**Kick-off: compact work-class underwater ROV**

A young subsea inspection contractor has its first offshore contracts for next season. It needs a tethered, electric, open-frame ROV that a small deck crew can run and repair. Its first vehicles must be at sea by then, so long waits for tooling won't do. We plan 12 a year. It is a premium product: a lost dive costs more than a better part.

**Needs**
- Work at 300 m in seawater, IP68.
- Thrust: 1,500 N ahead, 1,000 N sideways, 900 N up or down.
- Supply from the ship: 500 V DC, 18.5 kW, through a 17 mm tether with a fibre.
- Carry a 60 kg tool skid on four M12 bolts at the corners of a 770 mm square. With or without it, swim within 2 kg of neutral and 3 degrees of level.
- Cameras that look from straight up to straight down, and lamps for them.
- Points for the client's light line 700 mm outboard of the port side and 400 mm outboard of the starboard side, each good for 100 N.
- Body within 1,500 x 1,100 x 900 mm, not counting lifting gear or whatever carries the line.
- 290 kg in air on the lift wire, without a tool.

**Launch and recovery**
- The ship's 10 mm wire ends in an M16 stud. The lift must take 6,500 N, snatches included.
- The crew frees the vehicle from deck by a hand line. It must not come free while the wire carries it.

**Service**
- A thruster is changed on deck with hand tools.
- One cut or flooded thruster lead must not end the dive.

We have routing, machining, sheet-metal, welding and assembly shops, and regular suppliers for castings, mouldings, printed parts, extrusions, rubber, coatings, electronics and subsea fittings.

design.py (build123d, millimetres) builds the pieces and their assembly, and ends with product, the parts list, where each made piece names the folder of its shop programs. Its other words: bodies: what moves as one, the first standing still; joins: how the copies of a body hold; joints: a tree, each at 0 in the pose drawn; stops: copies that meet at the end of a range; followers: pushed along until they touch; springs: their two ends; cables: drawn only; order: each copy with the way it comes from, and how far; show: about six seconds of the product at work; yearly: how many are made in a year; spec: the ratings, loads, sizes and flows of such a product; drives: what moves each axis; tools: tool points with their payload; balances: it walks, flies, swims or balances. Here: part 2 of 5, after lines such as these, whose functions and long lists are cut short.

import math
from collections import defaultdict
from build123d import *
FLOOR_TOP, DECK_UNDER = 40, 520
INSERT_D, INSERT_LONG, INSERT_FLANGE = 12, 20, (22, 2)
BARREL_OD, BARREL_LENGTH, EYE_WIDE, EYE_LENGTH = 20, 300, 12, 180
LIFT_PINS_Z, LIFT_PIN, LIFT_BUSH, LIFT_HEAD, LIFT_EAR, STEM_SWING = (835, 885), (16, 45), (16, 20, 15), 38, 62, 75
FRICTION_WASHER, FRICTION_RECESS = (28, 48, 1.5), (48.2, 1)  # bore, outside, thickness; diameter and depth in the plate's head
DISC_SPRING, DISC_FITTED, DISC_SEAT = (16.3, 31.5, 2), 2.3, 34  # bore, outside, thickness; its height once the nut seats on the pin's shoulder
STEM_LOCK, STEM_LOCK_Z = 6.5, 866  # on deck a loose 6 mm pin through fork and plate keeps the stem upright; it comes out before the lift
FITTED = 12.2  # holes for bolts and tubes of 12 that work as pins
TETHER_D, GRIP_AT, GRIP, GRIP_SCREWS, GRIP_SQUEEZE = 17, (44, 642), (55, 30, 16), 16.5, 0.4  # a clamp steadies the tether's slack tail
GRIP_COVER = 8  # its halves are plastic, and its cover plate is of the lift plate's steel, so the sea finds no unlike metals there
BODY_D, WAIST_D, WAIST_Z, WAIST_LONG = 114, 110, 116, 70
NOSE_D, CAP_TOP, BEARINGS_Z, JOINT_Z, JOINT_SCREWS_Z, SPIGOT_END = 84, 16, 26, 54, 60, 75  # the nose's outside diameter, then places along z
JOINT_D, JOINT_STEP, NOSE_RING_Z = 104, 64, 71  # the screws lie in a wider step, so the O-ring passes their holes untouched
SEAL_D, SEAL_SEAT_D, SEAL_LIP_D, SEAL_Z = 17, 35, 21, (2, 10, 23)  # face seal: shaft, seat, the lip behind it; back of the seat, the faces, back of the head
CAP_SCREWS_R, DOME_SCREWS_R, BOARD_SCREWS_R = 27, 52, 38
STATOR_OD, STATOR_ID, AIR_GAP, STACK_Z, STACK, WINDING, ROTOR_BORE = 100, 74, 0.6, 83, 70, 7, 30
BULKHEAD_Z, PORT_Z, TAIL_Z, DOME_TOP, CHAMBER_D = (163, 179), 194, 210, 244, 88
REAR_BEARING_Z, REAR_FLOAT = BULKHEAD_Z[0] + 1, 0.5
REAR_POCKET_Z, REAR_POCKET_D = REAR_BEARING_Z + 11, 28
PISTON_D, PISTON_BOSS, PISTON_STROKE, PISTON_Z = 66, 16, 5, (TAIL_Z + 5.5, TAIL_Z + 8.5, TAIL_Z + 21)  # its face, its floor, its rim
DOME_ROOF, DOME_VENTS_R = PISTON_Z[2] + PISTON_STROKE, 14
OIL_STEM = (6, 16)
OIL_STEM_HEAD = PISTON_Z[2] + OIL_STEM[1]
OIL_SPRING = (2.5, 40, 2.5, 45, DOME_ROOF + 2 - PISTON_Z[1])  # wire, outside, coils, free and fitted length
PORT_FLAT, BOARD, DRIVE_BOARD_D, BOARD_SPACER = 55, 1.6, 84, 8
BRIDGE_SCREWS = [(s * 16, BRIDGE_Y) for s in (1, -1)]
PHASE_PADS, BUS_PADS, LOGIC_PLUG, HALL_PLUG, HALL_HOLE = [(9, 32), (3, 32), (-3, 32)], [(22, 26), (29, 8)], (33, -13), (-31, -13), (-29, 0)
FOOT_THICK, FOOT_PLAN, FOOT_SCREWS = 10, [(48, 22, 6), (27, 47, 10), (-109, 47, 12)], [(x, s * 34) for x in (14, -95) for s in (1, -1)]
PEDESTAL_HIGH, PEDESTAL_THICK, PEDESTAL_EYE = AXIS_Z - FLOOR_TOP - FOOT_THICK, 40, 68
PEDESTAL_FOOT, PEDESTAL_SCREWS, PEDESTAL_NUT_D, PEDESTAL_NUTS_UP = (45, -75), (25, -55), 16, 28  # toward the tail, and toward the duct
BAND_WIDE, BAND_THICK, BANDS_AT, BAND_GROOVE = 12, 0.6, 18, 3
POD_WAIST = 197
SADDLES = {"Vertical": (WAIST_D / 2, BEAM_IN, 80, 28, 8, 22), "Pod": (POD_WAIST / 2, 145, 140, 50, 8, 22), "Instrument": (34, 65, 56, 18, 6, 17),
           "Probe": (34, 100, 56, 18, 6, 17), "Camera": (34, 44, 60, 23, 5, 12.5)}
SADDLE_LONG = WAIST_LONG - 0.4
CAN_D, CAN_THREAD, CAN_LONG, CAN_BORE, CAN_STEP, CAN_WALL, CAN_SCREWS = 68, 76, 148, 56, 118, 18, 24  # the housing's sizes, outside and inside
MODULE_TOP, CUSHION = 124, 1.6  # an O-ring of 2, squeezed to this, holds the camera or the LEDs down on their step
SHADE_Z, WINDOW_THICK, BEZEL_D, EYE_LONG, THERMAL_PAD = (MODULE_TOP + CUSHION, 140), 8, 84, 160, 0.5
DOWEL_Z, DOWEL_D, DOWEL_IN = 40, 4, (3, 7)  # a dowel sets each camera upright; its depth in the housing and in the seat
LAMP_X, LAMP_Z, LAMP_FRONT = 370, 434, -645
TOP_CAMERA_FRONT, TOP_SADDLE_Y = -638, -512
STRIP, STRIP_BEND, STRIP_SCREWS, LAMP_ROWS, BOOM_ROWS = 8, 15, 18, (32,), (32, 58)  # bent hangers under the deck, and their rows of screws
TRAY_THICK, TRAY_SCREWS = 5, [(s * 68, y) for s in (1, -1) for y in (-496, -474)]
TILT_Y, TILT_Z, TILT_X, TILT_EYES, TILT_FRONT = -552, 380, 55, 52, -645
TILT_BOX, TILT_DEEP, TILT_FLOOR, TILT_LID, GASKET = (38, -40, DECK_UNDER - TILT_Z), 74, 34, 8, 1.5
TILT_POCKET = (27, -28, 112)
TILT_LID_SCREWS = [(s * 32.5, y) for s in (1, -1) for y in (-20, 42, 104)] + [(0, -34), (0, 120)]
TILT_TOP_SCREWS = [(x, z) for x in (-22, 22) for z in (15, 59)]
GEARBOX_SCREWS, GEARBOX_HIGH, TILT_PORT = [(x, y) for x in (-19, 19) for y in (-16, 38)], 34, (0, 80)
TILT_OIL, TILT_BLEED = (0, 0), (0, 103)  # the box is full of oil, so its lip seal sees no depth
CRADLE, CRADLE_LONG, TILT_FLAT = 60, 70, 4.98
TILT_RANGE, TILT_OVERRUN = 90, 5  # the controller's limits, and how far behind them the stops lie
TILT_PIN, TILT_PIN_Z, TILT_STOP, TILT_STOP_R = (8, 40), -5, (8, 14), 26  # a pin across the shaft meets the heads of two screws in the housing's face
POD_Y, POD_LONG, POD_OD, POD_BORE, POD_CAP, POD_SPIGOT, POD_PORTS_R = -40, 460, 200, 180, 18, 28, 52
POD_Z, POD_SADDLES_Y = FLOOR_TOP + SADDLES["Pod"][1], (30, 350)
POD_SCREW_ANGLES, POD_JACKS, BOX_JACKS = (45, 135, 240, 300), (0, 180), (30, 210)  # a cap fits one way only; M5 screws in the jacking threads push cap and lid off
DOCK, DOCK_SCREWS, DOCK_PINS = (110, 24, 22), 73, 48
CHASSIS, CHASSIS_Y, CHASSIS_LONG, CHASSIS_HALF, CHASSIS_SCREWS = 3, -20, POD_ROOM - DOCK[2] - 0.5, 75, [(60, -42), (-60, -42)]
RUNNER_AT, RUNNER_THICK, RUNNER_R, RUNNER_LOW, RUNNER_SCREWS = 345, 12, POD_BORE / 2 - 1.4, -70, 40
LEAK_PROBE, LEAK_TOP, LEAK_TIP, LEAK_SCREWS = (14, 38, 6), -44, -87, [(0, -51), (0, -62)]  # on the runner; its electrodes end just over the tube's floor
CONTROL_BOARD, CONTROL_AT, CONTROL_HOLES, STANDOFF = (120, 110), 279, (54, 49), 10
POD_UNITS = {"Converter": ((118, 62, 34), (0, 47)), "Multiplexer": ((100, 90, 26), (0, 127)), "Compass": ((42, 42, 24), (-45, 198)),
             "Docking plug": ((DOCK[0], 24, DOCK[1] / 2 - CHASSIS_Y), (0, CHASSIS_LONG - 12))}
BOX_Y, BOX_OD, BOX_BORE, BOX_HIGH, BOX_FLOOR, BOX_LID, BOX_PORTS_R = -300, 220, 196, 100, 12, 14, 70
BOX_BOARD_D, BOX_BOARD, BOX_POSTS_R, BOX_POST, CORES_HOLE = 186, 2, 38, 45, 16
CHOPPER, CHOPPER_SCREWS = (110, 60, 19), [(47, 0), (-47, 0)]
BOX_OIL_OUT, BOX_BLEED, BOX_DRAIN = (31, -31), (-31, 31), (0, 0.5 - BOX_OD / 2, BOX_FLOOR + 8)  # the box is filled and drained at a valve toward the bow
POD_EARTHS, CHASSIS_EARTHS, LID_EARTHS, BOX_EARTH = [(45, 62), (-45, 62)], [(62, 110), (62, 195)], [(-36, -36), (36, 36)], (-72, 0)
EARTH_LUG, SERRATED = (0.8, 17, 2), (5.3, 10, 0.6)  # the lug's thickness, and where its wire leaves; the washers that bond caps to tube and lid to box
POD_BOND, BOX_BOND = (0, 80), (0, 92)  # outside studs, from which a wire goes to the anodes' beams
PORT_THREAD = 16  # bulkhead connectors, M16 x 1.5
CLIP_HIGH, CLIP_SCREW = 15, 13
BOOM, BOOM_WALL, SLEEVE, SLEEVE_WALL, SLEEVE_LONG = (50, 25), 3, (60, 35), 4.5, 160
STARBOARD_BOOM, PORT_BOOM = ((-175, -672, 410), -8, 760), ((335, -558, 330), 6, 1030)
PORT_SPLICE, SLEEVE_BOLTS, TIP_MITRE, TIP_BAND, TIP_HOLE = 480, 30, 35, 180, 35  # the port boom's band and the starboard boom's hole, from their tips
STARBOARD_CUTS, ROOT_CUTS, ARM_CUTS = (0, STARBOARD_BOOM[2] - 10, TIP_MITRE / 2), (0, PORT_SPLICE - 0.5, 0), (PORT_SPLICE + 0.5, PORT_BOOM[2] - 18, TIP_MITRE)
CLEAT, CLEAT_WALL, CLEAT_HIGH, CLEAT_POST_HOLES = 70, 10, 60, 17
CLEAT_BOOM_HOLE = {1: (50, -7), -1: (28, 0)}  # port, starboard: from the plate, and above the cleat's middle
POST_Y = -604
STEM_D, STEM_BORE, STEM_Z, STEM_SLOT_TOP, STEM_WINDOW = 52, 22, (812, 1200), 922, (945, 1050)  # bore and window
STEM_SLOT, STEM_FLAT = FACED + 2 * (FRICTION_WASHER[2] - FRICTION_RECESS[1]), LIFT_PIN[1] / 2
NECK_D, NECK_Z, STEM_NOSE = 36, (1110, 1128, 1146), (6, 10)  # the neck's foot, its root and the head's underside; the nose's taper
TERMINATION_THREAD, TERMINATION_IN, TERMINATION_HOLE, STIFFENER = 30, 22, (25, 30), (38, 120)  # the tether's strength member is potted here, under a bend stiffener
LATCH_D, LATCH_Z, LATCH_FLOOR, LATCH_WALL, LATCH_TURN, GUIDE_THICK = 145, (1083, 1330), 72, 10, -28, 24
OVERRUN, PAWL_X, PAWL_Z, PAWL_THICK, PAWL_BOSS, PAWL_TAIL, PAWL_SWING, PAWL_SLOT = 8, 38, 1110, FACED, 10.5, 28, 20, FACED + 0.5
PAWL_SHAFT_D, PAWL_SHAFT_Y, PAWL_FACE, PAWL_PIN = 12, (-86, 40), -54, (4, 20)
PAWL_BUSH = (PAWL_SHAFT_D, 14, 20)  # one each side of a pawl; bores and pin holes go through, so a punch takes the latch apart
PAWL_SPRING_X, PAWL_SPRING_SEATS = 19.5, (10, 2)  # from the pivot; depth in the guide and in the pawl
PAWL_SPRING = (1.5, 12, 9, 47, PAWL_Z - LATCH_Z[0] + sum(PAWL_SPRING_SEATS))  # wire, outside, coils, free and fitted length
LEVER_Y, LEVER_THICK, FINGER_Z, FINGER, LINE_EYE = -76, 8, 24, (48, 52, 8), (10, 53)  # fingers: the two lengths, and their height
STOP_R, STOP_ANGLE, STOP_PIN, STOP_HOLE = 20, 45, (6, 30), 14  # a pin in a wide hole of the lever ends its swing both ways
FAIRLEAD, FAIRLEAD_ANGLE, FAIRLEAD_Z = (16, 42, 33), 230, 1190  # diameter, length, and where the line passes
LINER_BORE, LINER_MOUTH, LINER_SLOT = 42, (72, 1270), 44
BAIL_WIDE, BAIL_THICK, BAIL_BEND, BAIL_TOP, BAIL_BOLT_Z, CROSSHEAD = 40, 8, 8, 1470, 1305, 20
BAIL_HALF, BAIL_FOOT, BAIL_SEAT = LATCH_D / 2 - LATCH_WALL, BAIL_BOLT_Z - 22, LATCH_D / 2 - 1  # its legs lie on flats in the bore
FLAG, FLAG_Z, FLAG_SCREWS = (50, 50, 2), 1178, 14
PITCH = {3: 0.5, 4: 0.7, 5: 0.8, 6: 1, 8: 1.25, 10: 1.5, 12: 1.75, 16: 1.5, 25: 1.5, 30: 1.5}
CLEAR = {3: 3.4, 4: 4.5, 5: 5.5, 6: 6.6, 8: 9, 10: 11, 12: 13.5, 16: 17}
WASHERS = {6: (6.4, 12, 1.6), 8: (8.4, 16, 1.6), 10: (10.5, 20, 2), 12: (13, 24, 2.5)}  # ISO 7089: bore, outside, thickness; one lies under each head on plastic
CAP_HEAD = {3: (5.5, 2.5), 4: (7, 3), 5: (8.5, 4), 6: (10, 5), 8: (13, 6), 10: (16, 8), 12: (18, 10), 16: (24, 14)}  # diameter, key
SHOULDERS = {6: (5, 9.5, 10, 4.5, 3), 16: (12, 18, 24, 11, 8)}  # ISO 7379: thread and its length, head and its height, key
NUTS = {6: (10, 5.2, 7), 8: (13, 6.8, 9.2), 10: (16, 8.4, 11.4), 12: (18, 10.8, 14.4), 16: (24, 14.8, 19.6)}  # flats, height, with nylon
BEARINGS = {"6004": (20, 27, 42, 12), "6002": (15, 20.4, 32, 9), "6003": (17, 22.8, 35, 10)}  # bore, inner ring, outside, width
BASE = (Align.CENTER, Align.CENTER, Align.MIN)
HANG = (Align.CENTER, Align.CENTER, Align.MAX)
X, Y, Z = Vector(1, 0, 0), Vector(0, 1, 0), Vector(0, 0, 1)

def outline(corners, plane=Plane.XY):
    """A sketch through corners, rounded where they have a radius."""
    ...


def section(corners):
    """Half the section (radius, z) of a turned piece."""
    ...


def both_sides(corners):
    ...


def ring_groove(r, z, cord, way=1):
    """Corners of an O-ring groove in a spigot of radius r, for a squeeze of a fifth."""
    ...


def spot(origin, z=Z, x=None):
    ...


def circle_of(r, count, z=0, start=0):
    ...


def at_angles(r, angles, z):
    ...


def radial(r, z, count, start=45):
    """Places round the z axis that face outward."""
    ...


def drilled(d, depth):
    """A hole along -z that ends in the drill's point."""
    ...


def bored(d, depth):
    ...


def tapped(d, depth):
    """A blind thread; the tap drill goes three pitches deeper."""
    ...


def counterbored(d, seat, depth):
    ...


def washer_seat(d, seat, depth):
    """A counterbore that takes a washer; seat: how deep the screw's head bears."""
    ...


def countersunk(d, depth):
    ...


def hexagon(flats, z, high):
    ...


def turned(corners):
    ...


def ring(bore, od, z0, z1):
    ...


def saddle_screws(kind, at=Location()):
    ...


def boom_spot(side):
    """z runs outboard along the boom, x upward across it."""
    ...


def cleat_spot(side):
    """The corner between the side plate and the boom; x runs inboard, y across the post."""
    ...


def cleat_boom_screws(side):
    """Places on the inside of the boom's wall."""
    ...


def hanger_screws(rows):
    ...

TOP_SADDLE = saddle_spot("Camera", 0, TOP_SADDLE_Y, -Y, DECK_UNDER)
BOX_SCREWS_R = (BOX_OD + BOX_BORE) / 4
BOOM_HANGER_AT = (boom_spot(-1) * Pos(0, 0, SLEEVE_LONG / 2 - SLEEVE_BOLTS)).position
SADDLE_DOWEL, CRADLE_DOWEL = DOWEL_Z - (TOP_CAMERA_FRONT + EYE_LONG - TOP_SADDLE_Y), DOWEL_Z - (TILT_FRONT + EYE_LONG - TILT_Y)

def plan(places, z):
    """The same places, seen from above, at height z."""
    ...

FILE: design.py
def make_thruster_housing():
    od, waist, bore, step, top, (front, back) = BODY_D / 2, WAIST_D / 2, STATOR_OD / 2 + 0.025, JOINT_D / 2, STACK_Z + STACK, BULKHEAD_Z
    seat, lip = BEARINGS["6002"][2] / 2 + 0.005, REAR_BEARING_Z + BEARINGS["6002"][3] + REAR_FLOAT  # H7: the rear bearing floats
    low, high = WAIST_Z - WAIST_LONG / 2, WAIST_Z + WAIST_LONG / 2  # the saddle lies in this waist and takes the thrust
    with BuildPart() as housing:
        revolve(section([(step + 0.5, JOINT_Z), (od - 0.5, JOINT_Z), (od, JOINT_Z + 0.5), (od, low), (waist, low), (waist, high), (od, high), (od, TAIL_Z - 0.5), (od - 0.5, TAIL_Z),
                         (CHAMBER_D / 2, TAIL_Z), (CHAMBER_D / 2, back), (0, back), (0, REAR_POCKET_Z), (REAR_POCKET_D / 2, REAR_POCKET_Z), (REAR_POCKET_D / 2, lip), (seat, lip), (seat, front + 0.8), (seat + 0.8, front),
                         (bore - 2, front), (bore - 2, top), (bore, top), (bore, JOINT_STEP + 4), (step, JOINT_STEP + 0.5), (step, JOINT_Z + 0.5)]), Axis.Z)
        with Locations(*radial(od, JOINT_SCREWS_Z, 4)):
            countersunk(4, od - step + 1)
        with Locations(*circle_of(DOME_SCREWS_R, 4, TAIL_Z, 45)):
            tapped(4, 12)
        with Locations(*circle_of(BOARD_SCREWS_R, 3, back, 30), *[(x, y, back) for x, y in BRIDGE_SCREWS]):
            tapped(3, 8.5)
        for at, d in ((PHASE_PADS[1], 15), (HALL_HOLE, 11)):  # motor leads and oil
            with Locations((*at, back)):
                bored(d, back - front)
        for way, face, thread in ((X, 28, PORT_THREAD), (-X, 20, 10), (Y, 20, 10)):  # connector, fill valve, and the bleed over the motor leads' hole
            with Locations(spot(way * od + Z * PORT_Z, way)):
                bored(face, od - PORT_FLAT)
                bored(thread, od - CHAMBER_D / 2 + 2)
    return housing.part


def make_thruster_dome():
    cup, seat = OIL_SPRING[1] / 2 + 0.5, PISTON_Z[1] + OIL_SPRING[4]
    with BuildPart() as dome:
        revolve(section([(48.5, TAIL_Z), (BODY_D / 2, TAIL_Z), (BODY_D / 2, DOME_TOP, 28), (0, DOME_TOP), (0, seat), (cup, seat), (cup, DOME_ROOF), (40, DOME_ROOF),
                         (40, TAIL_Z + 1.6), (48.5, TAIL_Z + 1.6)]), Axis.Z)
        with Locations(*circle_of(DOME_SCREWS_R, 4, DOME_TOP, 45)):
            bored(12, DOME_TOP - TAIL_Z - 6)
            bored(CLEAR[4], DOME_TOP - TAIL_Z)
        with Locations(Z * DOME_TOP):
            counterbored(OIL_STEM[0], DOME_TOP - OIL_STEM_HEAD + PISTON_STROKE, DOME_TOP - seat)
        with Locations(*circle_of(DOME_VENTS_R, 4, DOME_TOP)):
            bored(CLEAR[4], DOME_TOP - seat)  # let the sea in behind the piston
    return dome.part


def make_oil_piston():
    (face, floor, rim), r, cup = PISTON_Z, PISTON_D / 2 - 0.1, OIL_SPRING[1] / 2 + 0.5
    with BuildPart() as piston:
        revolve(section([(0, face), (r, face, 2), (r, rim), (cup, rim), (cup, floor), (PISTON_BOSS / 2, floor), (PISTON_BOSS / 2, rim), (0, rim)]), Axis.Z)
        with Locations(Z * rim):
            tapped(SHOULDERS[OIL_STEM[0]][0], 11)
    return piston.part


def coil(wire, od, coils, free, fitted):
    return ring(od - 2 * wire, od, 0, fitted)


def make_oil_spring():
    return coil(*OIL_SPRING)


def make_drive_board():
    with BuildPart() as board:
        Cylinder(DRIVE_BOARD_D / 2, BOARD, align=BASE)
        with Locations(*circle_of(BOARD_SCREWS_R, 3, BOARD, 30)):
            bored(3.2, BOARD)
        with Locations(*[(x, y, BOARD) for x, y in [HALL_HOLE, *BRIDGE_SCREWS]]):
            bored(7, BOARD)
        with Locations(*[(x, y, BOARD) for x, y in PHASE_PADS + BUS_PADS]):
            bored(1.75, BOARD)
    return board.part


def seat_cut(radius, wide, long):
    """Takes a saddle's seat from the block, and leaves a land beside it."""
    Cylinder(radius, long, mode=Mode.SUBTRACT)
    with Locations((0, -math.sqrt(radius**2 - (wide / 2 - 3) ** 2))):
        Box(wide, 2 * radius, long, align=(Align.CENTER, Align.MIN, Align.CENTER), mode=Mode.SUBTRACT)


def make_pedestal():
    """The thruster lies along z; the foot is at -y."""
    head, sole = SADDLE_LONG / 2, -PEDESTAL_HIGH
    tail_side, duct_side = [[(s * head, -40), (s * head, sole + 120, 200), (toe, sole + 35, 100), (toe, sole)] for s, toe in zip((1, -1), PEDESTAL_FOOT)]
    with BuildPart() as pedestal:
        extrude(outline(tail_side + duct_side[::-1], Plane.ZY), PEDESTAL_THICK / 2, both=True)
        seat_cut(WAIST_D / 2, PEDESTAL_THICK, 2 * SADDLE_LONG)
        with BuildSketch(Plane.ZY):
            with Locations(*[(s * BANDS_AT, -PEDESTAL_EYE - 5) for s in (1, -1)]):
                RectangleRounded(BAND_WIDE + 10, 10, 4.5)
        extrude(amount=PEDESTAL_THICK, both=True, mode=Mode.SUBTRACT)
        with Locations(*[spot((PEDESTAL_THICK / 2, sole + PEDESTAL_NUTS_UP, z), X) for z in PEDESTAL_SCREWS]):
            bored(PEDESTAL_NUT_D, PEDESTAL_THICK)
        with Locations(*[spot((0, sole, z), -Y) for z in PEDESTAL_SCREWS]):
            drilled(CLEAR[10], PEDESTAL_NUTS_UP + PEDESTAL_NUT_D)
    return pedestal.part


def make_foot_plate():
    """Lies on the panel; x runs toward the thruster's tail."""
    with BuildPart() as plate:
        extrude(outline(FOOT_PLAN + [(x, -y, r) for x, y, r in reversed(FOOT_PLAN)]), FOOT_THICK, dir=Z)
        with Locations(*[spot((x, 0, 0), -Z) for x in PEDESTAL_SCREWS]):
            countersunk(10, FOOT_THICK)
        with Locations(*[(x, y, FOOT_THICK) for x, y in FOOT_SCREWS]):
            bored(CLEAR[8], FOOT_THICK)
    return plate.part


def saddle(kind):
    radius, high, wide, _, thread, deep = SADDLES[kind]
    with BuildPart() as block:
        Box(wide, high, SADDLE_LONG, align=(Align.CENTER, Align.MAX, Align.CENTER))
        seat_cut(radius, wide, SADDLE_LONG)
        with Locations(*[(0, -high, s * BANDS_AT) for s in (1, -1)]):
            Box(wide, 2 * BAND_GROOVE, BAND_WIDE + 2, mode=Mode.SUBTRACT)  # the bands pass underneath
        with Locations(*saddle_screws(kind)):
            tapped(thread, deep)
    return block.part


def make_vertical_saddle():
    return saddle("Vertical")


def make_pod_saddle():
    return saddle("Pod")


def make_instrument_saddle():
    return saddle("Instrument")


def make_probe_saddle():
    return saddle("Probe")


def make_camera_saddle():
    with BuildPart() as block:
        add(saddle("Camera"))
        with Locations(spot((0, -CAN_D / 2, SADDLE_DOWEL), Y)):
            drilled(DOWEL_D + 0.1, DOWEL_IN[1])
    return block.part


# ================================================================ cameras and lamps: one housing, z toward the window
def make_optics_can():
    od, thread, bore = CAN_D / 2, CAN_THREAD / 2, CAN_BORE / 2
    with BuildPart() as can:
        revolve(section([(PORT_THREAD / 2, 0), (od - 2, 0), (od, 2), (od, CAN_LONG - 22), (thread, CAN_LONG - 14), (thread, CAN_LONG - 1), (thread - 1, CAN_LONG), (bore + 0.6, CAN_LONG),
                         (bore, CAN_LONG - 1.5), (bore, CAN_STEP), (bore - 2, CAN_STEP), (bore - 2, CAN_WALL), (PORT_THREAD / 2, CAN_WALL)]), Axis.Z)
        with Locations(*[spot((s * CAN_SCREWS, 0, 0), -Z) for s in (1, -1)]):
            tapped(5, 10)
        with Locations(spot((0, -od, DOWEL_Z), -Y)):
            drilled(DOWEL_D + 0.1, DOWEL_IN[0] + 0.5)
    return can.part


def make_bezel():
    od, thread, seat, back = BEZEL_D / 2, CAN_THREAD / 2, CAN_LONG + WINDOW_THICK, CAN_LONG - 14
    with BuildPart() as bezel:
        revolve(section([(thread, back), (od - 1, back), (od, back + 1), (od, EYE_LONG - 1.5), (od - 1.5, EYE_LONG), (34, EYE_LONG), (32, seat + 1), (32, seat), (thread + 0.3, seat),
                         (thread + 0.3, seat - 4), (thread, seat - 4)]), Axis.Z)
    return bezel.part


def make_window():
    spigot, top = CAN_BORE / 2 - 0.04, CAN_LONG + WINDOW_THICK
    with BuildPart() as window:
        revolve(section([(0, SHADE_Z[1]), (spigot - 0.5, SHADE_Z[1]), (spigot, SHADE_Z[1] + 0.5), *ring_groove(spigot, SHADE_Z[1] + 3.8, 2), (spigot, CAN_LONG),
                         (36, CAN_LONG), (36, top - 0.5), (35.5, top), (0, top)]), Axis.Z)
    return window.part


def make_reflector():
    od = CAN_BORE / 2 - 0.1
    with BuildPart() as cone:
        revolve(section([(14, SHADE_Z[0]), (od - 0.5, SHADE_Z[0]), (od, SHADE_Z[0] + 0.5), (od, SHADE_Z[1]), (od - 1.5, SHADE_Z[1]), (14, SHADE_Z[0] + 1)]), Axis.Z)
    return cone.part


def make_heat_sink():
    """Leads the LEDs' heat into the housing's wall."""
    bore, top = CAN_BORE / 2, MODULE_TOP - 2 - THERMAL_PAD
    with BuildPart() as sink:
        revolve(section([(4, CAN_STEP - 30), (bore - 2.6, CAN_STEP - 30), (bore - 2.05, CAN_STEP - 29), (bore - 2.05, CAN_STEP), (bore - 0.3, CAN_STEP), (bore - 0.3, top), (4, top)]), Axis.Z)
    return sink.part


def hanger(wide, drop, rows):
    """A bent strip: the foot lies under the deck and points aft, the leg hangs down."""
    foot = rows[-1] + 16
    bend = [(0, -drop), (STRIP, -drop), (STRIP, -STRIP, STRIP_BEND), (foot, -STRIP), (foot, 0), (0, 0, STRIP_BEND + STRIP)]
    with BuildPart() as strip:
        extrude(outline(bend, Plane.YZ), wide / 2, both=True)
        fillet(strip.edges().filter_by(Axis.Y).group_by(Axis.Z)[0] + strip.edges().filter_by(Axis.Z).group_by(Axis.Y)[-1], 8)
        with Locations(*hanger_screws(rows)):
            bored(CLEAR[6], STRIP)
    return strip.part


def make_lamp_hanger():
    drop = DECK_UNDER - LAMP_Z
    with BuildPart() as strip:
        add(hanger(64, drop + 20, LAMP_ROWS))
        with Locations(spot((0, 0, -drop), -Y)):
            bored(28, STRIP)
        with Locations(*[spot((s * CAN_SCREWS, 0, -drop), -Y) for s in (1, -1)]):
            bored(CLEAR[5], STRIP)
    return strip.part


def make_boom_hanger():
    drop = DECK_UNDER - BOOM_HANGER_AT.Z
    with BuildPart() as strip:
        add(hanger(56, round(drop) + 20, BOOM_ROWS))
        with Locations(spot((0, 0, -drop), -Y)):
            bored(CLEAR[8], STRIP)
    return strip.part


def make_camera_tray():
    half = [(40, TOP_SADDLE_Y - 28, 6), (40, -508, 4), (82, -508, 6), (82, -462, 6)]
    with BuildPart() as tray:
        extrude(outline(both_sides(half)), TRAY_THICK, dir=Z)
        with Locations(*[(x, y, TRAY_THICK) for x, y in TRAY_SCREWS]):
            bored(CLEAR[6], TRAY_THICK)
        with Locations(*plan(saddle_screws("Camera", TOP_SADDLE), TRAY_THICK)):
            bored(CLEAR[5], TRAY_THICK)
    return tray.part


# ================================================================ tilt unit: z along the shaft, y upward
TILT_STOP_ANGLE = TILT_RANGE + TILT_OVERRUN + math.degrees(math.asin((TILT_PIN[0] + CAP_HEAD[TILT_STOP[0]][0]) / 2 / TILT_STOP_R))  # from the pin, which points down
TILT_STOPS = [p * Rot(180, 0, 0) for p in at_angles(TILT_STOP_R, [s * TILT_STOP_ANGLE - 90 for s in (1, -1)], 0)]


def tilt_outline(sizes, radius, z):
    half, low, high = sizes
    return outline(both_sides([(half, low, radius), (half, high, radius)]), Plane.XY.offset(z))


def make_tilt_housing():
    with BuildPart() as box:
        extrude(tilt_outline(TILT_BOX, 8, 0), TILT_DEEP, dir=Z)
        extrude(tilt_outline(TILT_POCKET, 7, TILT_FLOOR), TILT_DEEP, dir=Z, mode=Mode.SUBTRACT)
        with Locations((0, 0, TILT_FLOOR)):
            bored(35, TILT_FLOOR - 10)  # two 6003 bearings, H7
            bored(30, TILT_FLOOR - 2)  # lip seal, H8
            bored(24, TILT_FLOOR)
        with Locations(*[(x, y, TILT_FLOOR) for x, y in GEARBOX_SCREWS]):
            tapped(5, 12.5)
        with Locations(*[(x, y, TILT_DEEP) for x, y in TILT_LID_SCREWS]):
            tapped(4, 13)
        with Locations(*[spot((x, TILT_BOX[2], z), Y) for x, z in TILT_TOP_SCREWS]):
            tapped(6, 14)
        with Locations(*TILT_STOPS):
            tapped(TILT_STOP[0], TILT_STOP[1] + 2)
    return box.part


def make_tilt_gasket():
    with BuildPart() as gasket:
        extrude(tilt_outline(TILT_BOX, 8, 0), GASKET, dir=Z)
        extrude(tilt_outline(TILT_POCKET, 7, 0), GASKET, dir=Z, mode=Mode.SUBTRACT)
        with Locations(*[(x, y, GASKET) for x, y in TILT_LID_SCREWS]):
            bored(CLEAR[4], GASKET)
    return gasket.part


def make_tilt_lid():
    with BuildPart() as lid:
        extrude(tilt_outline(TILT_BOX, 8, 0), TILT_LID, dir=Z)
        with Locations(*[(x, y, TILT_LID) for x, y in TILT_LID_SCREWS]):
            bored(CLEAR[4], TILT_LID)
        with Locations((*TILT_PORT, TILT_LID), (*TILT_OIL, TILT_LID)):
            bored(PORT_THREAD, TILT_LID)
        with Locations((*TILT_BLEED, TILT_LID)):
            bored(10, TILT_LID)  # tapped M10
    return lid.part


def make_tilt_shaft():
    end, seat, head = -TILT_X - CRADLE / 2, 8.503, TILT_FLOOR - 4
    with BuildPart() as shaft:
        revolve(section([(0, end), (7.5, end), (8.48, end + 2), (8.48, 8.5), (seat, 9), (seat, head), (11, head), (11, head + 3.6), (5.98, head + 3.6), (5.98, head + 27.5), (5.5, head + 28), (0, head + 28)]), Axis.Z)
        with Locations((0, TILT_FLAT, head + 6)):
            Box(14, 4, 24, align=(Align.CENTER, Align.MIN, Align.MIN), mode=Mode.SUBTRACT)  # driving flat
        with Locations(spot((9, 0, -TILT_X), X)):
            bored(6, 18)
        with Locations(spot((0, 9, TILT_PIN_Z), Y)):
            bored(TILT_PIN[0], 18)
    return shaft.part


def make_camera_cradle():
    """The cameras lie along z, above and below the shaft, which runs along x."""
    with BuildPart() as cradle:
        Box(CRADLE, 2 * (TILT_EYES - math.sqrt((CAN_D / 2) ** 2 - (CRADLE / 2 - 3) ** 2)), CRADLE_LONG)
        with Locations((0, TILT_EYES), (0, -TILT_EYES)):
            Cylinder(CAN_D / 2, CRADLE_LONG, mode=Mode.SUBTRACT)
        with Locations(spot(X * CRADLE / 2, X)):
            bored(17, CRADLE)
        with Locations(Z * CRADLE_LONG / 2):
            bored(6, CRADLE_LONG)
        with Locations(*[spot((0, s * (TILT_EYES - CAN_D / 2), CRADLE_DOWEL), Y * s) for s in (1, -1)]):
            drilled(DOWEL_D + 0.1, DOWEL_IN[1])
    return cradle.part


# ================================================================ electronics pod and junction box
POD_SCREWS_R = (POD_OD + POD_BORE) / 4


def make_pod_tube():
    od, bore, rough = POD_OD / 2, POD_BORE / 2, POD_BORE / 2 - 1
    low, high = (POD_SADDLES_Y[0] - POD_Y + s * WAIST_LONG / 2 for s in (-1, 1))  # the saddles lie in these waists, so the pod cannot slide
    half = [(rough, POD_SPIGOT + 6), (bore, POD_SPIGOT + 4), (bore, 2), (bore + 0.8, 0), (od - 0.5, 0), (od, 0.5), (od, low), (POD_WAIST / 2, low), (POD_WAIST / 2, high), (od, high)]
    with BuildPart() as tube:
        revolve(section(half + [(r, POD_LONG - z) for r, z in reversed(half)]), Axis.Z)
        with Locations(*[p * Rot(180, 0, 0) for p in at_angles(POD_SCREWS_R, POD_SCREW_ANGLES, 0)], *at_angles(POD_SCREWS_R, POD_SCREW_ANGLES, POD_LONG)):
            tapped(5, 14)
    return tube.part


def make_pod_cap():
    od, spigot = POD_OD / 2, POD_BORE / 2 - 0.04
    with BuildPart() as cap:
        revolve(section([(0, 0), (65, 0), (65, -POD_SPIGOT), (spigot - 1, -POD_SPIGOT), (spigot, 1 - POD_SPIGOT), *ring_groove(spigot, -20, 3), *ring_groove(spigot, -10, 3), (spigot, 0),
                         (od, 0), (od, POD_CAP - 1), (od - 1, POD_CAP), (0, POD_CAP)]), Axis.Z)
        with Locations(*circle_of(POD_PORTS_R, 6, POD_CAP)):
            bored(PORT_THREAD, POD_CAP)
        with Locations(*at_angles(POD_SCREWS_R, POD_SCREW_ANGLES, POD_CAP)):
            bored(CLEAR[5], POD_CAP)
        with Locations(*at_angles(POD_SCREWS_R, POD_JACKS, POD_CAP)):
            bored(5, POD_CAP)  # tapped M5
        with Locations(*[spot((x, y, -POD_SPIGOT), -Z) for x, y in CHASSIS_SCREWS]):
            tapped(5, 12)
        with Locations(*[spot((x, y, -POD_SPIGOT), -Z) for x, y in (*POD_EARTHS, (DOCK_SCREWS, 0), (-DOCK_SCREWS, 0))], (*POD_BOND, POD_CAP)):
            tapped(4, 9)
    return cap.part


def unit_screws(name):
    (wide, _, _), (x, y) = POD_UNITS[name]
    return [(x + s * (wide / 2 - 8), y) for s in (1, -1)]


CONTROL_POSTS = [(i * CONTROL_HOLES[0], CONTROL_AT + k * CONTROL_HOLES[1]) for i in (1, -1) for k in (1, -1)]
CHASSIS_TAB, CHASSIS_DROP, CHASSIS_RIM, CHASSIS_RIM_FROM = 68, 32, 18, 16


def make_chassis():
    """A folded tray: its top face lies on z = 0, the tab at y = 0 is screwed to the pod's rear cap."""
    t, half = CHASSIS, CHASSIS_HALF
    tab = [(0, -CHASSIS_DROP), (t, -CHASSIS_DROP), (t, -t, t), (CHASSIS_RIM_FROM, -t), (CHASSIS_RIM_FROM, 0), (0, 0, 2 * t)]
    tray = both_sides([(half, -t, 2 * t), (half, CHASSIS_RIM), (half - t, CHASSIS_RIM), (half - t, 0, t)])
    with BuildPart() as chassis:
        extrude(outline(tab, Plane.YZ), CHASSIS_TAB, both=True)
        extrude(outline(tray, Plane.XZ.offset(-CHASSIS_RIM_FROM)), CHASSIS_LONG - CHASSIS_RIM_FROM, dir=Y)
        with Locations(*[spot((x, 0, y - CHASSIS_Y), -Y) for x, y in CHASSIS_SCREWS]):
            bored(CLEAR[5], t)
        with Locations(*CONTROL_POSTS):
            bored(CLEAR[3], t)
        with Locations(*[p for name in POD_UNITS for p in unit_screws(name)], *[(s * RUNNER_SCREWS, RUNNER_AT) for s in (1, -1)]):
            bored(CLEAR[4], t)
        with Locations(*CHASSIS_EARTHS):
            bored(4, t)  # tapped M4
    return chassis.part


def make_chassis_runner():
    """Slides in the tube, whose axis is z."""
    top = CHASSIS_Y - CHASSIS
    with BuildPart() as runner:
        with BuildSketch():
            Circle(RUNNER_R)
            with Locations((0, (top + RUNNER_LOW) / 2)):
                Rectangle(2 * CHASSIS_HALF, top - RUNNER_LOW, mode=Mode.INTERSECT)
        extrude(amount=RUNNER_THICK / 2, both=True)
        with Locations(*[spot((s * RUNNER_SCREWS, top, 0), Y) for s in (1, -1)]):
            tapped(4, 15)
        with Locations(*[(x, y, RUNNER_THICK / 2) for x, y in LEAK_SCREWS]):
            bored(4, RUNNER_THICK)  # tapped M4
    return runner.part

def make_control_board():
    with BuildPart() as board:
        Box(*CONTROL_BOARD, BOARD, align=BASE)
        with Locations(*[(x, y - CONTROL_AT, BOARD) for x, y in CONTROL_POSTS]):
            bored(3.2, BOARD)
    return board.part


def make_junction_box():
    od, bore = BOX_OD / 2, BOX_BORE / 2
    with BuildPart() as box:
        revolve(section([(0, 0), (od - 1, 0), (od, 1), (od, BOX_HIGH - 0.5), (od - 0.5, BOX_HIGH), (bore + 0.8, BOX_HIGH), (bore, BOX_HIGH - 2), (bore, BOX_FLOOR, 2), (0, BOX_FLOOR)]), Axis.Z)
        with Locations(*circle_of(BOX_SCREWS_R, 6, BOX_HIGH)):
            tapped(5, 14)
        with Locations(*[p * Rot(180, 0, 0) for p in circle_of(BOX_SCREWS_R, 4, 0, 45)]):
            tapped(6, 17)
        with Locations(*[(x, y, BOX_FLOOR) for x, y in [*CHOPPER_SCREWS, BOX_EARTH]]):
            tapped(4, 7.2)
        with Locations(spot((0, -od, BOX_DRAIN[2]), -Y)):
            bored(20, od + BOX_DRAIN[1])
            bored(10, od - bore + 2)  # tapped M10
    return box.part


def make_junction_lid():
    od, spigot = BOX_OD / 2, BOX_BORE / 2 - 0.04
    with BuildPart() as lid:
        revolve(section([(12.5, 0), (88, 0), (88, -14), (spigot - 1, -14), (spigot, -13), *ring_groove(spigot, -7, 3), (spigot, 0), (od, 0), (od, BOX_LID - 1), (od - 1, BOX_LID), (12.5, BOX_LID)]), Axis.Z)
        with Locations(*circle_of(BOX_PORTS_R, 8, BOX_LID, 22.5), (*BOX_OIL_OUT, BOX_LID)):
            bored(PORT_THREAD, BOX_LID)
        with Locations((*BOX_BLEED, BOX_LID)):
            bored(10, BOX_LID)  # tapped M10
        with Locations(*circle_of(BOX_SCREWS_R, 6, BOX_LID)):
            bored(CLEAR[5], BOX_LID)
        with Locations(*at_angles(BOX_SCREWS_R, BOX_JACKS, BOX_LID)):
            bored(5, BOX_LID)  # tapped M5
        with Locations(*[p * Rot(180, 0, 0) for p in circle_of(BOX_POSTS_R, 4)], *[spot((x, y, 0), -Z) for x, y in LID_EARTHS], (*BOX_BOND, BOX_LID)):
            tapped(4, 8.5)
    return lid.part


def make_junction_board():
    with BuildPart() as board:
        Cylinder(BOX_BOARD_D / 2, BOX_BOARD, align=BASE)
        with Locations(*circle_of(BOX_POSTS_R, 4, BOX_BOARD)):
            bored(4.3, BOX_BOARD)
        with Locations(Z * BOX_BOARD):
            bored(CORES_HOLE, BOX_BOARD)
    return board.part


# ================================================================ booms: z outboard, x upward
def box_section(size, wall, start, end, mitre=0):
    with BuildPart() as tube:
        with Locations((0, 0, start)):
            Box(*size, end - start + size[0], align=BASE)
            Box(size[0] - 2 * wall, size[1] - 2 * wall, end - start + size[0], align=BASE, mode=Mode.SUBTRACT)
        split(bisect_by=Plane((0, 0, end), z_dir=(math.sin(math.radians(mitre)), 0, math.cos(math.radians(mitre)))), keep=Keep.BOTTOM)
    return tube.part


def boom(start, end, mitre, bolts, side=0):
    with BuildPart() as tube:
        add(box_section(BOOM, BOOM_WALL, start, end, mitre))
        with Locations(*[spot((0, BOOM[1] / 2, z), Y) for z in bolts]):
            bored(FITTED, BOOM[1])
        if side:
            with Locations(*[boom_spot(side).inverse() * p * spot(Z * -BOOM_WALL, -Z) for p in cleat_boom_screws(side)]):
                bored(CLEAR[8], BOOM_WALL)
            with Locations(*[boom_spot(side).inverse() * p * Pos(0, 0, BOOM[1] - BOOM_WALL) for p in cleat_boom_screws(side)]):
                bored(WASHERS[8][1] + 1, BOOM_WALL)  # lets screw and washer through to the far wall
    return tube.part


def make_starboard_boom():
    return boom(*STARBOARD_CUTS, [SLEEVE_LONG / 2 + s * SLEEVE_BOLTS for s in (1, -1)] + [STARBOARD_BOOM[2] - TIP_HOLE], -1)


def make_port_boom_root():
    return boom(*ROOT_CUTS, [PORT_SPLICE - SLEEVE_BOLTS], 1)


def make_port_boom_arm():
    return boom(*ARM_CUTS, [PORT_SPLICE + SLEEVE_BOLTS, PORT_BOOM[2] - 90])


def make_boom_sleeve():
    with BuildPart() as sleeve:
        add(box_section(SLEEVE, SLEEVE_WALL, -SLEEVE_LONG / 2, SLEEVE_LONG / 2))
        with Locations(*[spot((0, SLEEVE[1] / 2, s * SLEEVE_BOLTS), Y) for s in (1, -1)]):
            bored(FITTED, SLEEVE[1])
    return sleeve.part


def cleat(side):
    legs = [(0, 0), (CLEAT, 0), (CLEAT, CLEAT_WALL), (CLEAT_WALL, CLEAT_WALL), (CLEAT_WALL, CLEAT), (0, CLEAT)]
    with BuildPart() as angle:
        extrude(outline(legs), CLEAT_HIGH / 2, both=True)
        with Locations(spot((CLEAT_BOOM_HOLE[side][0], 0, CLEAT_BOOM_HOLE[side][1]), -Y)):
            bored(8, CLEAT_WALL)  # tapped M8
        with Locations(*[spot((0, abs(POST_Y - cleat_spot(side).position.Y), s * CLEAT_POST_HOLES), -X) for s in (1, -1)]):
            bored(CLEAR[8], CLEAT_WALL)
    return angle.part


def make_port_cleat():
    return cleat(1)


def make_starboard_cleat():
    return cleat(-1)


# ================================================================ lift stem and lock latch
def make_lift_stem():
    """The tether runs down its bore and leaves by the window, above the pivot; the latch's pawls take it under the head."""
    r, (low, top), neck, (foot, root, head), thread = STEM_D / 2, STEM_Z, NECK_D / 2, NECK_Z, TERMINATION_THREAD / 2
    core, end, floor = thread - PITCH[TERMINATION_THREAD] / 2, top - TERMINATION_HOLE[0], top - TERMINATION_HOLE[1]
    with BuildPart() as stem:
        revolve(section([(STEM_BORE / 2, low), (r - 2, low), (r, low + 2), (r, foot), (neck, root), (neck, head), (r, head), (r, top - STEM_NOSE[1]), (r - STEM_NOSE[0], top),
                         (thread, top), (thread, end), (core, end), (core, floor), (STEM_BORE / 2, floor)]), Axis.Z)
        with BuildSketch(Plane.XZ):
            with Locations((0, low)):
                SlotOverall(2 * (STEM_SLOT_TOP - low), STEM_SLOT, rotation=90)
        extrude(amount=r, both=True, mode=Mode.SUBTRACT)
        with BuildSketch(Plane.YZ):
            with Locations((0, sum(STEM_WINDOW) / 2)):
                SlotOverall(STEM_WINDOW[1] - STEM_WINDOW[0], STEM_BORE - 2, rotation=90)
        extrude(amount=r, mode=Mode.SUBTRACT)
        with Locations(*[spot((s * r, 0, LIFT_PINS_Z[1]), X * s) for s in (1, -1)]):
            bored(25, r - STEM_FLAT)  # seats for head and nut
        with Locations(*[spot((s * r, 0, LIFT_PINS_Z[0]), X * s) for s in (1, -1)]):
            bored(DISC_SEAT, r - STEM_FLAT + DISC_FITTED)
        with Locations(*[spot((STEM_FLAT, 0, z), X) for z in LIFT_PINS_Z]):
            bored(LIFT_PIN[0], 2 * STEM_FLAT)  # H7
        with Locations(spot((r, 0, STEM_LOCK_Z), X)):
            bored(STEM_LOCK, 2 * r + 1)
    return stem.part


STOP_AT = Vector(STOP_R, 0).rotate(Axis.Z, STOP_ANGLE)  # from the release lever's pivot
LINER_SCREWS = radial(LATCH_D / 2, BAIL_BOLT_Z, 4)
FAIRLEAD_FOOT = radial(LATCH_D / 2 - 1, FAIRLEAD_Z, 1, FAIRLEAD_ANGLE)[0]
PAWL_SPRING_SPOTS = [Pos(s * (PAWL_X + PAWL_SPRING_X), 0, 0) for s in (-1, 1)]


def make_latch_body():
    r, (low, top), bore = LATCH_D / 2, LATCH_Z, STEM_D / 2 + 1
    with BuildPart() as body:
        revolve(section([(bore + 1, low), (r - 1, low), (r, low + 1), (r, top - 1), (r - 1, top), (r - LATCH_WALL, top), (r - LATCH_WALL, low + LATCH_FLOOR),
                         (bore, low + LATCH_FLOOR), (bore, low + 1)]), Axis.Z)
        with BuildSketch(Plane.YZ):  # open at the sides: it drains, and the crew see that the pawls are shut
            with Locations((0, low)):
                SlotCenterToCenter(2 * LATCH_FLOOR, PAWL_SLOT, rotation=90)
        extrude(amount=r, both=True, mode=Mode.SUBTRACT)
        with Locations(*[spot((s * PAWL_X, k * r, PAWL_Z), Y * k) for s in (1, -1) for k in (1, -1)]):
            bored(18, r + PAWL_FACE)
        with Locations(*[spot((s * PAWL_X, PAWL_FACE, PAWL_Z), -Y) for s in (1, -1)]):
            bored(PAWL_BUSH[1], -2 * PAWL_FACE)  # H7
        with Locations(spot((STOP_AT.X - PAWL_X, -r, PAWL_Z + STOP_AT.Y), -Y)):
            bored(10, 7)
        with Locations(spot((STOP_AT.X - PAWL_X, 7 - r, PAWL_Z + STOP_AT.Y), -Y)):
            drilled(STOP_PIN[0], LEVER_Y - LEVER_THICK + STOP_PIN[1] + r - 7)
        with BuildSketch(Plane.XY.offset(top)):
            RectangleRounded(BAIL_WIDE + 18, 2 * BAIL_HALF, 8.5)
        extrude(amount=BAIL_FOOT - 1 - top, mode=Mode.SUBTRACT)
        with Locations(*[spot((0, s * r, BAIL_BOLT_Z), Y * s) for s in (1, -1)]):
            bored(20, r - BAIL_SEAT)
            bored(CLEAR[12], LATCH_WALL + 1)
        with Locations(*LINER_SCREWS):
            countersunk(6, LATCH_WALL + 1)
        with Locations(FAIRLEAD_FOOT * Pos(0, 0, 1)):
            bored(FAIRLEAD[0] + 1, 1)
            bored(8, LATCH_WALL + 1)  # tapped M8
        with Locations(*[spot((0, -r, FLAG_Z + s * FLAG_SCREWS), -Y) for s in (1, -1)]):
            bored(4, LATCH_WALL + 1)  # tapped M4
        with Locations(*[p * Rot(180, 0, 0) for p in circle_of(r - 10, 3, low, 90)]):
            tapped(6, 14)
    return body.part


def make_latch_liner():
    """Leads the tether through the latch; its cone lands on the stem's nose."""
    r, low, top, bore, throat = LATCH_D / 2 - LATCH_WALL - 0.2, LATCH_Z[0] + LATCH_FLOOR, LATCH_Z[1] - 2, STEM_D / 2 + 0.5, LINER_BORE / 2
    cone = lambda radius: (radius, STEM_Z[1] + OVERRUN - STEM_NOSE[1] * (1 - (STEM_D / 2 - radius) / STEM_NOSE[0]))
    with BuildPart() as liner:
        revolve(section([(bore + 1.5, low), (r - 1.5, low), (r, low + 1.5), (r, top), (LINER_MOUTH[0] / 2, top), (throat, LINER_MOUTH[1]), cone(throat), cone(bore), (bore, low + 3)]), Axis.Z)
        with Locations(Z * (BAIL_FOOT - 1)):
            Box(LINER_SLOT, LATCH_D, top - BAIL_FOOT + 1, align=BASE, mode=Mode.SUBTRACT)  # the bail's legs and nuts
        with Locations(*radial(r, BAIL_BOLT_Z, 4)):
            tapped(6, 17)
    return liner.part


def make_latch_guide():
    r, bore = LATCH_D / 2, STEM_D / 2 + 0.5
    with BuildPart() as guide:
        revolve(section([(50, 0), (r - 2, 0), (r, 2), (r, GUIDE_THICK), (bore, GUIDE_THICK), (bore, GUIDE_THICK - 4)]), Axis.Z)
        with Locations(*[p * Rot(180, 0, 0) for p in circle_of(r - 10, 3, 0, 90)]):
            washer_seat(6, 10, GUIDE_THICK)
        with Locations(*[p * Pos(0, 0, GUIDE_THICK) for p in PAWL_SPRING_SPOTS]):
            bored(PAWL_SPRING[1] + 1, PAWL_SPRING_SEATS[0])
    return guide.part


def pinned_hub(z, side, beyond):
    """The shaft's hole at the origin of a flat piece, and the cross pin's from that side, right through; z: the middle of its thickness."""
    with Locations(Z * 2 * z):
        bored(PAWL_SHAFT_D, 2 * z)
    with Locations(spot(side * PAWL_BOSS + Z * z, side)):
        bored(PAWL_PIN[0], PAWL_BOSS + beyond)


def make_latch_pawl():
    """Drawn flat about its pivot: x runs outboard, y upward. The load bears inboard of the pivot and shuts it."""
    nose, tip, b = NECK_D / 2 - PAWL_X, NECK_Z[2] - PAWL_Z, PAWL_BOSS
    corners = [(nose, tip), (nose, tip - 7, 4), (-b, 8, 10), (-b, -b, 10), (b, -b, 10), (b, 0), (PAWL_TAIL, 0), (PAWL_TAIL, 10, 3), (b + 1, 10, 3), (nose + 16, tip, 3)]
    with BuildPart() as pawl:
        extrude(outline(corners), PAWL_THICK, dir=Z)
        pinned_hub(PAWL_THICK / 2, -Y, tip - 2)
        with Locations(spot((PAWL_SPRING_X, 0, PAWL_THICK / 2), -Y)):
            bored(PAWL_SPRING[1] + 1, PAWL_SPRING_SEATS[1])
    return pawl.part


def make_pawl_spring():
    return coil(*PAWL_SPRING)


def make_pawl_shaft():
    """Its front end is at z = 0."""
    r, long = PAWL_SHAFT_D / 2 - 0.02, PAWL_SHAFT_Y[1] - PAWL_SHAFT_Y[0]
    with BuildPart() as shaft:
        revolve(section([(0, 0), (r - 1, 0), (r, -1), (r, 1 - long), (r - 1, -long), (0, -long)]), Axis.Z)
        with Locations(*[spot(side * PAWL_SHAFT_D / 2 + Z * (PAWL_SHAFT_Y[0] - y), side) for side, y in ((-Y, 0), (-X, LEVER_Y - LEVER_THICK / 2))]):
            bored(PAWL_PIN[0], PAWL_SHAFT_D)
    return shaft.part


def make_release_lever():
    """Drawn flat about its pivot: x runs inboard, y upward."""
    b, (long, _, high), (x, y) = PAWL_BOSS, FINGER, LINE_EYE
    play = 2 * math.degrees(math.asin((STOP_HOLE - STOP_PIN[0]) / 4 / STOP_R))
    corners = [(-b, -b, 10), (b, -b, 12), (28, 4, 8), (30, FINGER_Z - high, 3), (long, FINGER_Z - high, 3), (long + 2, FINGER_Z, 2), (x, FINGER_Z, 3),
               (x + 8, y + 7, 6), (x - 7, y + 7, 6), (-b, 6, 10)]
    with BuildPart() as lever:
        extrude(outline(corners), LEVER_THICK, dir=Z)
        pinned_hub(LEVER_THICK / 2, -X, 27)
        with Locations(STOP_AT.rotate(Axis.Z, play - PAWL_SWING) + Z * LEVER_THICK):
            bored(STOP_HOLE, LEVER_THICK)
        with Locations((x, y, LEVER_THICK)):
            countersunk(4, LEVER_THICK)
    return lever.part


def make_follower_lever():
    """Drawn flat about its pivot: x runs outboard, y upward."""
    b, (_, long, high) = PAWL_BOSS, FINGER
    corners = [(-b, -b, 10), (b, -b, 10), (b, 6, 10), (4, FINGER_Z + high, 8), (-long, FINGER_Z + high, 3), (-long, FINGER_Z, 1), (-8, FINGER_Z, 4), (-b, 6, 10)]
    with BuildPart() as lever:
        extrude(outline(corners), LEVER_THICK, dir=Z)
        pinned_hub(LEVER_THICK / 2, X, b)
    return lever.part


def make_fairlead():
    """From whichever side the line comes, it leaves this post toward the lever."""
    r, (_, long, eye) = FAIRLEAD[0] / 2, FAIRLEAD
    with BuildPart() as post:
        revolve(section([(0, -8.5), (3.2, -8.5), (4, -7.7), (4, -2), (3.1, -2), (3.1, 0), (r, 0), (r, long, 2), (0, long)]), Axis.Z)
        with Locations(*[spot((0, s * r, eye), Y * s) for s in (1, -1)]):
            countersunk(6, r + 1)
    return post.part


def make_latch_bail():
    low, inner = BAIL_FOOT, BAIL_HALF - BAIL_THICK
    half = [(BAIL_HALF, BAIL_TOP, BAIL_BEND + BAIL_THICK), (BAIL_HALF, low), (inner, low), (inner, BAIL_TOP - BAIL_THICK, BAIL_BEND)]
    with BuildPart() as bail:
        extrude(outline(both_sides(half), Plane.YZ), BAIL_WIDE / 2, both=True)
        with Locations(*[spot((0, s * BAIL_HALF, BAIL_BOLT_Z), Y * s) for s in (1, -1)]):
            bored(CLEAR[12], BAIL_THICK)
        with Locations(Z * BAIL_TOP):
            bored(CLEAR[16], BAIL_THICK)
    return bail.part


def make_crosshead():
    """Lies under the bail's crown and carries the wire's pull out to its bends."""
    with BuildPart() as bar:
        Box(BAIL_WIDE, 2 * (BAIL_HALF - BAIL_THICK - BAIL_BEND), CROSSHEAD, align=HANG)
        with Locations((0, 0, 0)):
            bored(CLEAR[16], CROSSHEAD)
    return bar.part


def make_latch_plate():
    with BuildPart() as plate:
        with BuildSketch():
            RectangleRounded(*FLAG[:2], 5)
            with Locations((0, FLAG_SCREWS), (0, -FLAG_SCREWS)):
                Circle(CLEAR[4] / 2, mode=Mode.SUBTRACT)
        extrude(amount=FLAG[2])
    return plate.part


# ================================================================ bought: fasteners, bearings and seals
def make_cap_screw(d, length):
    head, key = CAP_HEAD[d]
    tip = min(0.6, 0.12 * d)
    with BuildPart() as screw:
        revolve(section([(0, -length), (d / 2 - tip, -length), (d / 2, tip - length), (d / 2, 0), (head / 2, 0), (head / 2, 0.9 * d), (head / 2 - 0.09 * d, d), (0, d)]), Axis.Z)
        add(hexagon(key, 0.45 * d, d), mode=Mode.SUBTRACT)
    return screw.part


def make_flat_screw(d, length):
    with BuildPart() as screw:
        revolve(section([(0, -length), (0.4 * d, -length), (d / 2, 0.1 * d - length), (d / 2, -0.62 * d), (1.12 * d, 0), (0, 0)]), Axis.Z)
        add(hexagon(0.6 * d, -0.44 * d, d), mode=Mode.SUBTRACT)
    return screw.part


def make_shoulder_screw(d, length):
    thread, long, head, high, key = SHOULDERS[d]
    r, tip = d / 2 - 0.02, -length - long
    with BuildPart() as screw:
        revolve(section([(0, tip), (0.4 * thread, tip), (thread / 2, tip + 0.1 * thread), (thread / 2, -length), (r - 0.3, -length), (r, 0.3 - length), (r, 0),
                         (head / 2, 0), (head / 2, 0.9 * high), (head / 2 - 0.1 * high, high), (0, high)]), Axis.Z)
        add(hexagon(key, 0.45 * high, high), mode=Mode.SUBTRACT)
    return screw.part


def make_insert():
    """The flange bears on z = 0, and the barrel points to -z."""
    r, (flange, thick) = INSERT_D / 2, INSERT_FLANGE
    return turned([(4, -INSERT_LONG), (r - 0.5, -INSERT_LONG), (r, 0.5 - INSERT_LONG), (r, 0), (flange / 2, 0), (flange / 2, thick), (4, thick)])


def make_bush(bore, od, long):
    inner, outer = bore / 2 + 0.02, od / 2 + 0.015
    return turned([(inner, 0), (outer - 0.3, 0), (outer, 0.5), (outer, long - 0.5), (outer - 0.3, long), (inner, long)])


def make_friction_washer():
    bore, od, thick = FRICTION_WASHER
    face = thick - 0.02
    return turned([(bore / 2, 0), (od / 2, 0), (od / 2, face - 0.3), (od / 2 - 0.3, face), (bore / 2, face)])


def make_disc_spring():
    """As fitted; its outer edge stands on z = 0."""
    bore, od, thick = DISC_SPRING
    return turned([(od / 2, 0), (od / 2, thick), (bore / 2, DISC_FITTED), (bore / 2, DISC_FITTED - thick)])


def make_serrated_washer():
    bore, od, thick = SERRATED
    return ring(bore, od, 0, thick)


def make_nut(d, nylon=True):
    flats, high, top = NUTS[d]
    with BuildPart() as nut:
        add(hexagon(flats, 0, high))
        if nylon:
            Cylinder(0.45 * flats, top, align=BASE)
        Cylinder(d / 2, top, align=BASE, mode=Mode.SUBTRACT)
    return nut.part


def make_wide_washer():
    return ring(10.5, 30, 0, 2.5)


def make_spacer():
    return ring(3.2, 6, 0, BOARD_SPACER)


def make_crush_tube():
    return ring(8.4, 12, -SLEEVE[1], 0)


def make_cable_clip(d):
    """Stands on z = 0; the lead runs along x."""
    with BuildPart() as clip:
        with Locations((CLIP_SCREW / 2 + 1.5, 0, 0)):
            Box(CLIP_SCREW + 11, 12, 3, align=BASE)
        Box(8, 6, CLIP_HIGH, align=BASE)
        with Locations(spot(Z * CLIP_HIGH, X)):
            Cylinder(d / 2 + 1.5, 8)
            Cylinder(d / 2, 8, mode=Mode.SUBTRACT)
        with Locations((CLIP_SCREW, 0, 3)):
            bored(CLEAR[6], 3)
    return clip.part


def make_cable_tie(d, lead_d, angles, head):
    """Round a cylinder and the leads that lie on it; these and the tie's head stand at angles from +y."""
    r, lead = d / 2, lead_d / 2
    turn = math.degrees(math.acos((r - lead) / (r + lead)))
    toward = lambda angle: Vector(0, 1).rotate(Axis.Z, angle)
    with BuildPart() as strap:
        with BuildSketch():
            for grown, mode in ((1.4, Mode.ADD), (0, Mode.SUBTRACT)):
                Circle(r + grown, mode=mode)
                for angle in angles:
                    middle, a, b = toward(angle) * (r + lead), toward(angle - turn), toward(angle + turn)
                    with Locations(middle):
                        Circle(lead + grown, mode=mode)
                    Polygon(a * (r + grown), middle + a * (lead + grown), middle + b * (lead + grown), b * (r + grown), align=None, mode=mode)
        extrude(amount=3.8, both=True)
        with Locations(Rot(0, 0, head) * spot(Y * (r + 0.5), Y, X)):
            Box(12, 12, 7, align=BASE)
    return strap.part


def make_grip_half():
    """Its joint face lies on z = 0; the tether runs along y."""
    with BuildPart() as half:
        Box(*GRIP, align=BASE)
        Cylinder((TETHER_D - GRIP_SQUEEZE) / 2, GRIP[1], rotation=(90, 0, 0), mode=Mode.SUBTRACT)
        with Locations(*[(s * GRIP_SCREWS, 0, GRIP[2]) for s in (1, -1)]):
            bored(CLEAR[10], GRIP[2])
    return half.part


def make_grip_cover():
    with BuildPart() as cover:
        Box(*GRIP[:2], GRIP_COVER, align=BASE)
        with Locations(*[(s * GRIP_SCREWS, 0, GRIP_COVER) for s in (1, -1)]):
            bored(CLEAR[10], GRIP_COVER)
    return cover.part


def make_washer(d):
    bore, od, thick = WASHERS[d]
    return ring(bore, od, 0, thick)


def make_thermal_pad():
    return ring(8, CAN_BORE - 1, 0, THERMAL_PAD)


def make_earth_lug():
    thick, long, high = EARTH_LUG
    with BuildPart() as lug:
        add(ring(4.3, 8, 0, thick))
        with Locations((5.5, 0, 0)):
            Box(5, 4, thick, align=BASE)
        with Locations(spot((7, 0, high), X)):
            Cylinder(high, long - 7, align=BASE)
    return lug.part


def make_pin(d, length):
    return turned([(0, 0), (0.4 * d, 0), (d / 2, 0.1 * d), (d / 2, length - 0.1 * d), (0.4 * d, length), (0, length)])


def make_barrel_nut(thread, d, long):
    with BuildPart() as barrel:
        Cylinder(d / 2, long, align=HANG)
        with Locations(spot((d / 2, 0, -long / 2), X)):
            bored(thread, d)
        Box(d, 1.5, 3, mode=Mode.SUBTRACT)
    return barrel.part


def make_eye_bolt():
    with BuildPart() as bolt:
        Cylinder(5, EYE_LENGTH, align=HANG)
        Cylinder(10, EYE_WIDE, rotation=(0, 90, 0))
        Cylinder(5.1, EYE_WIDE, rotation=(0, 90, 0), mode=Mode.SUBTRACT)
    return bolt.part


def make_post(d, length):
    with BuildPart() as post:
        add(hexagon(CAP_HEAD[d][0], 0, length))
        if d > 3:  # male at the top
            Cylinder(d / 2, length + 6, align=BASE)
        Cylinder(d / 2, 10, align=BASE, mode=Mode.SUBTRACT)
    return post.part


def make_inner_ring(name):
    bore, ring_od, _, wide = BEARINGS[name]
    return turned([(bore / 2 + 0.3, 0), (ring_od / 2, 0), (ring_od / 2, wide), (bore / 2 + 0.3, wide), (bore / 2, wide - 0.3), (bore / 2, 0.3)])


def make_outer_ring(name):
    _, ring_od, od, wide = BEARINGS[name]
    bore = ring_od / 2 + 0.05
    return turned([(bore + 0.25, 0), (od / 2 - 0.3, 0), (od / 2, 0.3), (od / 2, wide - 0.3), (od / 2 - 0.3, wide), (bore + 0.25, wide), (bore + 0.25, wide - 1), (bore, wide - 1), (bore, 1), (bore + 0.25, 1)])


def make_o_ring(bore, cord):
    with BuildPart() as o_ring:
        Torus((bore + cord) / 2, cord / 2)
    return o_ring.part


def make_lip_seal(d, od, wide=7):
    case = [(0.93, 0), (1, 0.1), (1, 0.9), (0.93, 1), (0.76, 1), (0.72, 0.95), (0.72, 0.28)]
    lip = [(0.3, 0.28), (0.25, 0.42), (0.3, 0.56), (0.3, 0.76), (0.36, 0.8), (0.36, 0.88), (0.3, 0.95), (0.23, 0.95), (0, 0.72), (0.205, 0.28), (0.22, 0)]
    return turned([(d / 2 + a * (od - d) / 2, b * wide) for a, b in case] + [(d / 2 + a * wide, b * wide) for a, b in lip])


def make_seal_seat():
    back, face, _ = SEAL_Z
    return turned([(SEAL_D / 2 + 1, back), (SEAL_SEAT_D / 2, back, 1), (SEAL_SEAT_D / 2, face), (SEAL_D / 2 + 1, face)])


def make_seal_head():
    """Its bellows grips the shaft, and its own spring presses the face ring on the seat."""
    r, grip, (_, face, back) = SEAL_D / 2, SEAL_D / 2 - 0.25, SEAL_Z
    return turned([(r + 2, face), (r + 4.5, face), (r + 4.5, face + 2), (16, face + 2), (16, back - 1), (15, back), (grip, back), (grip, back - 6), (r + 2, back - 7)])


def make_circlip():
    with BuildPart() as clip:
        with BuildSketch():
            with Locations((0, 0.5)):
                Circle(11.6)
            with Locations((0, -10.5)):
                Rectangle(11.6, 4.5)
            Circle(9.5, mode=Mode.SUBTRACT)
            Rectangle(3.6, 15, align=(Align.CENTER, Align.MAX), mode=Mode.SUBTRACT)
            with Locations((3.8, -10.9), (-3.8, -10.9)):
                Circle(1, mode=Mode.SUBTRACT)
        extrude(amount=1.2)
    return clip.part


def band(held, worm):
    """A worm-drive band drawn round the sketch that it holds; worm: where its screw housing sits."""
    with BuildPart() as clamp:
        with BuildSketch():
            add(held)
            offset(amount=BAND_THICK)
            add(held, mode=Mode.SUBTRACT)
        extrude(amount=BAND_WIDE / 2, both=True)
        with Locations(worm):
            Box(16, BAND_WIDE, 9, align=BASE)
        with Locations(worm * Pos(0, 0, BAND_THICK)):
            Box(16, BAND_WIDE - 2 * BAND_THICK, 9 - 2 * BAND_THICK, align=BASE, mode=Mode.SUBTRACT)
        with Locations(worm * spot((8, 0, 5), X)):
            Cylinder(3, 16, align=HANG)
            add(hexagon(7, 0, 6))
    return clamp.part


def make_saddle_band(radius, depth, wide):
    """Round a cylinder and under a saddle's two lower corners."""
    turn = math.atan2(-depth, wide / 2) + math.acos(radius / math.hypot(depth, wide / 2))
    x, y = radius * math.cos(turn), radius * math.sin(turn)
    with BuildSketch() as held:
        Circle(radius)
        Polygon(*both_sides([(wide / 2, -depth), (x, y)]), align=None)
    return band(held.sketch, Rot(0, 0, -35) * spot((0, radius + 0.2, 0), Y, X))


def saddle_band(kind):
    radius, high, wide = SADDLES[kind][:3]
    return make_saddle_band(radius, high - BAND_GROOVE, wide)


def make_cradle_band():
    with BuildSketch() as held:
        SlotCenterToCenter(2 * TILT_EYES, CAN_D, rotation=90)
    return band(held.sketch, spot((-CAN_D / 2 - 0.2, 0, 0), -X, Y))


def make_box_band(size):
    with BuildSketch() as held:
        Rectangle(*size)
    return band(held.sketch, spot((size[0] / 2 + 0.2, 0, 0), X, Y))
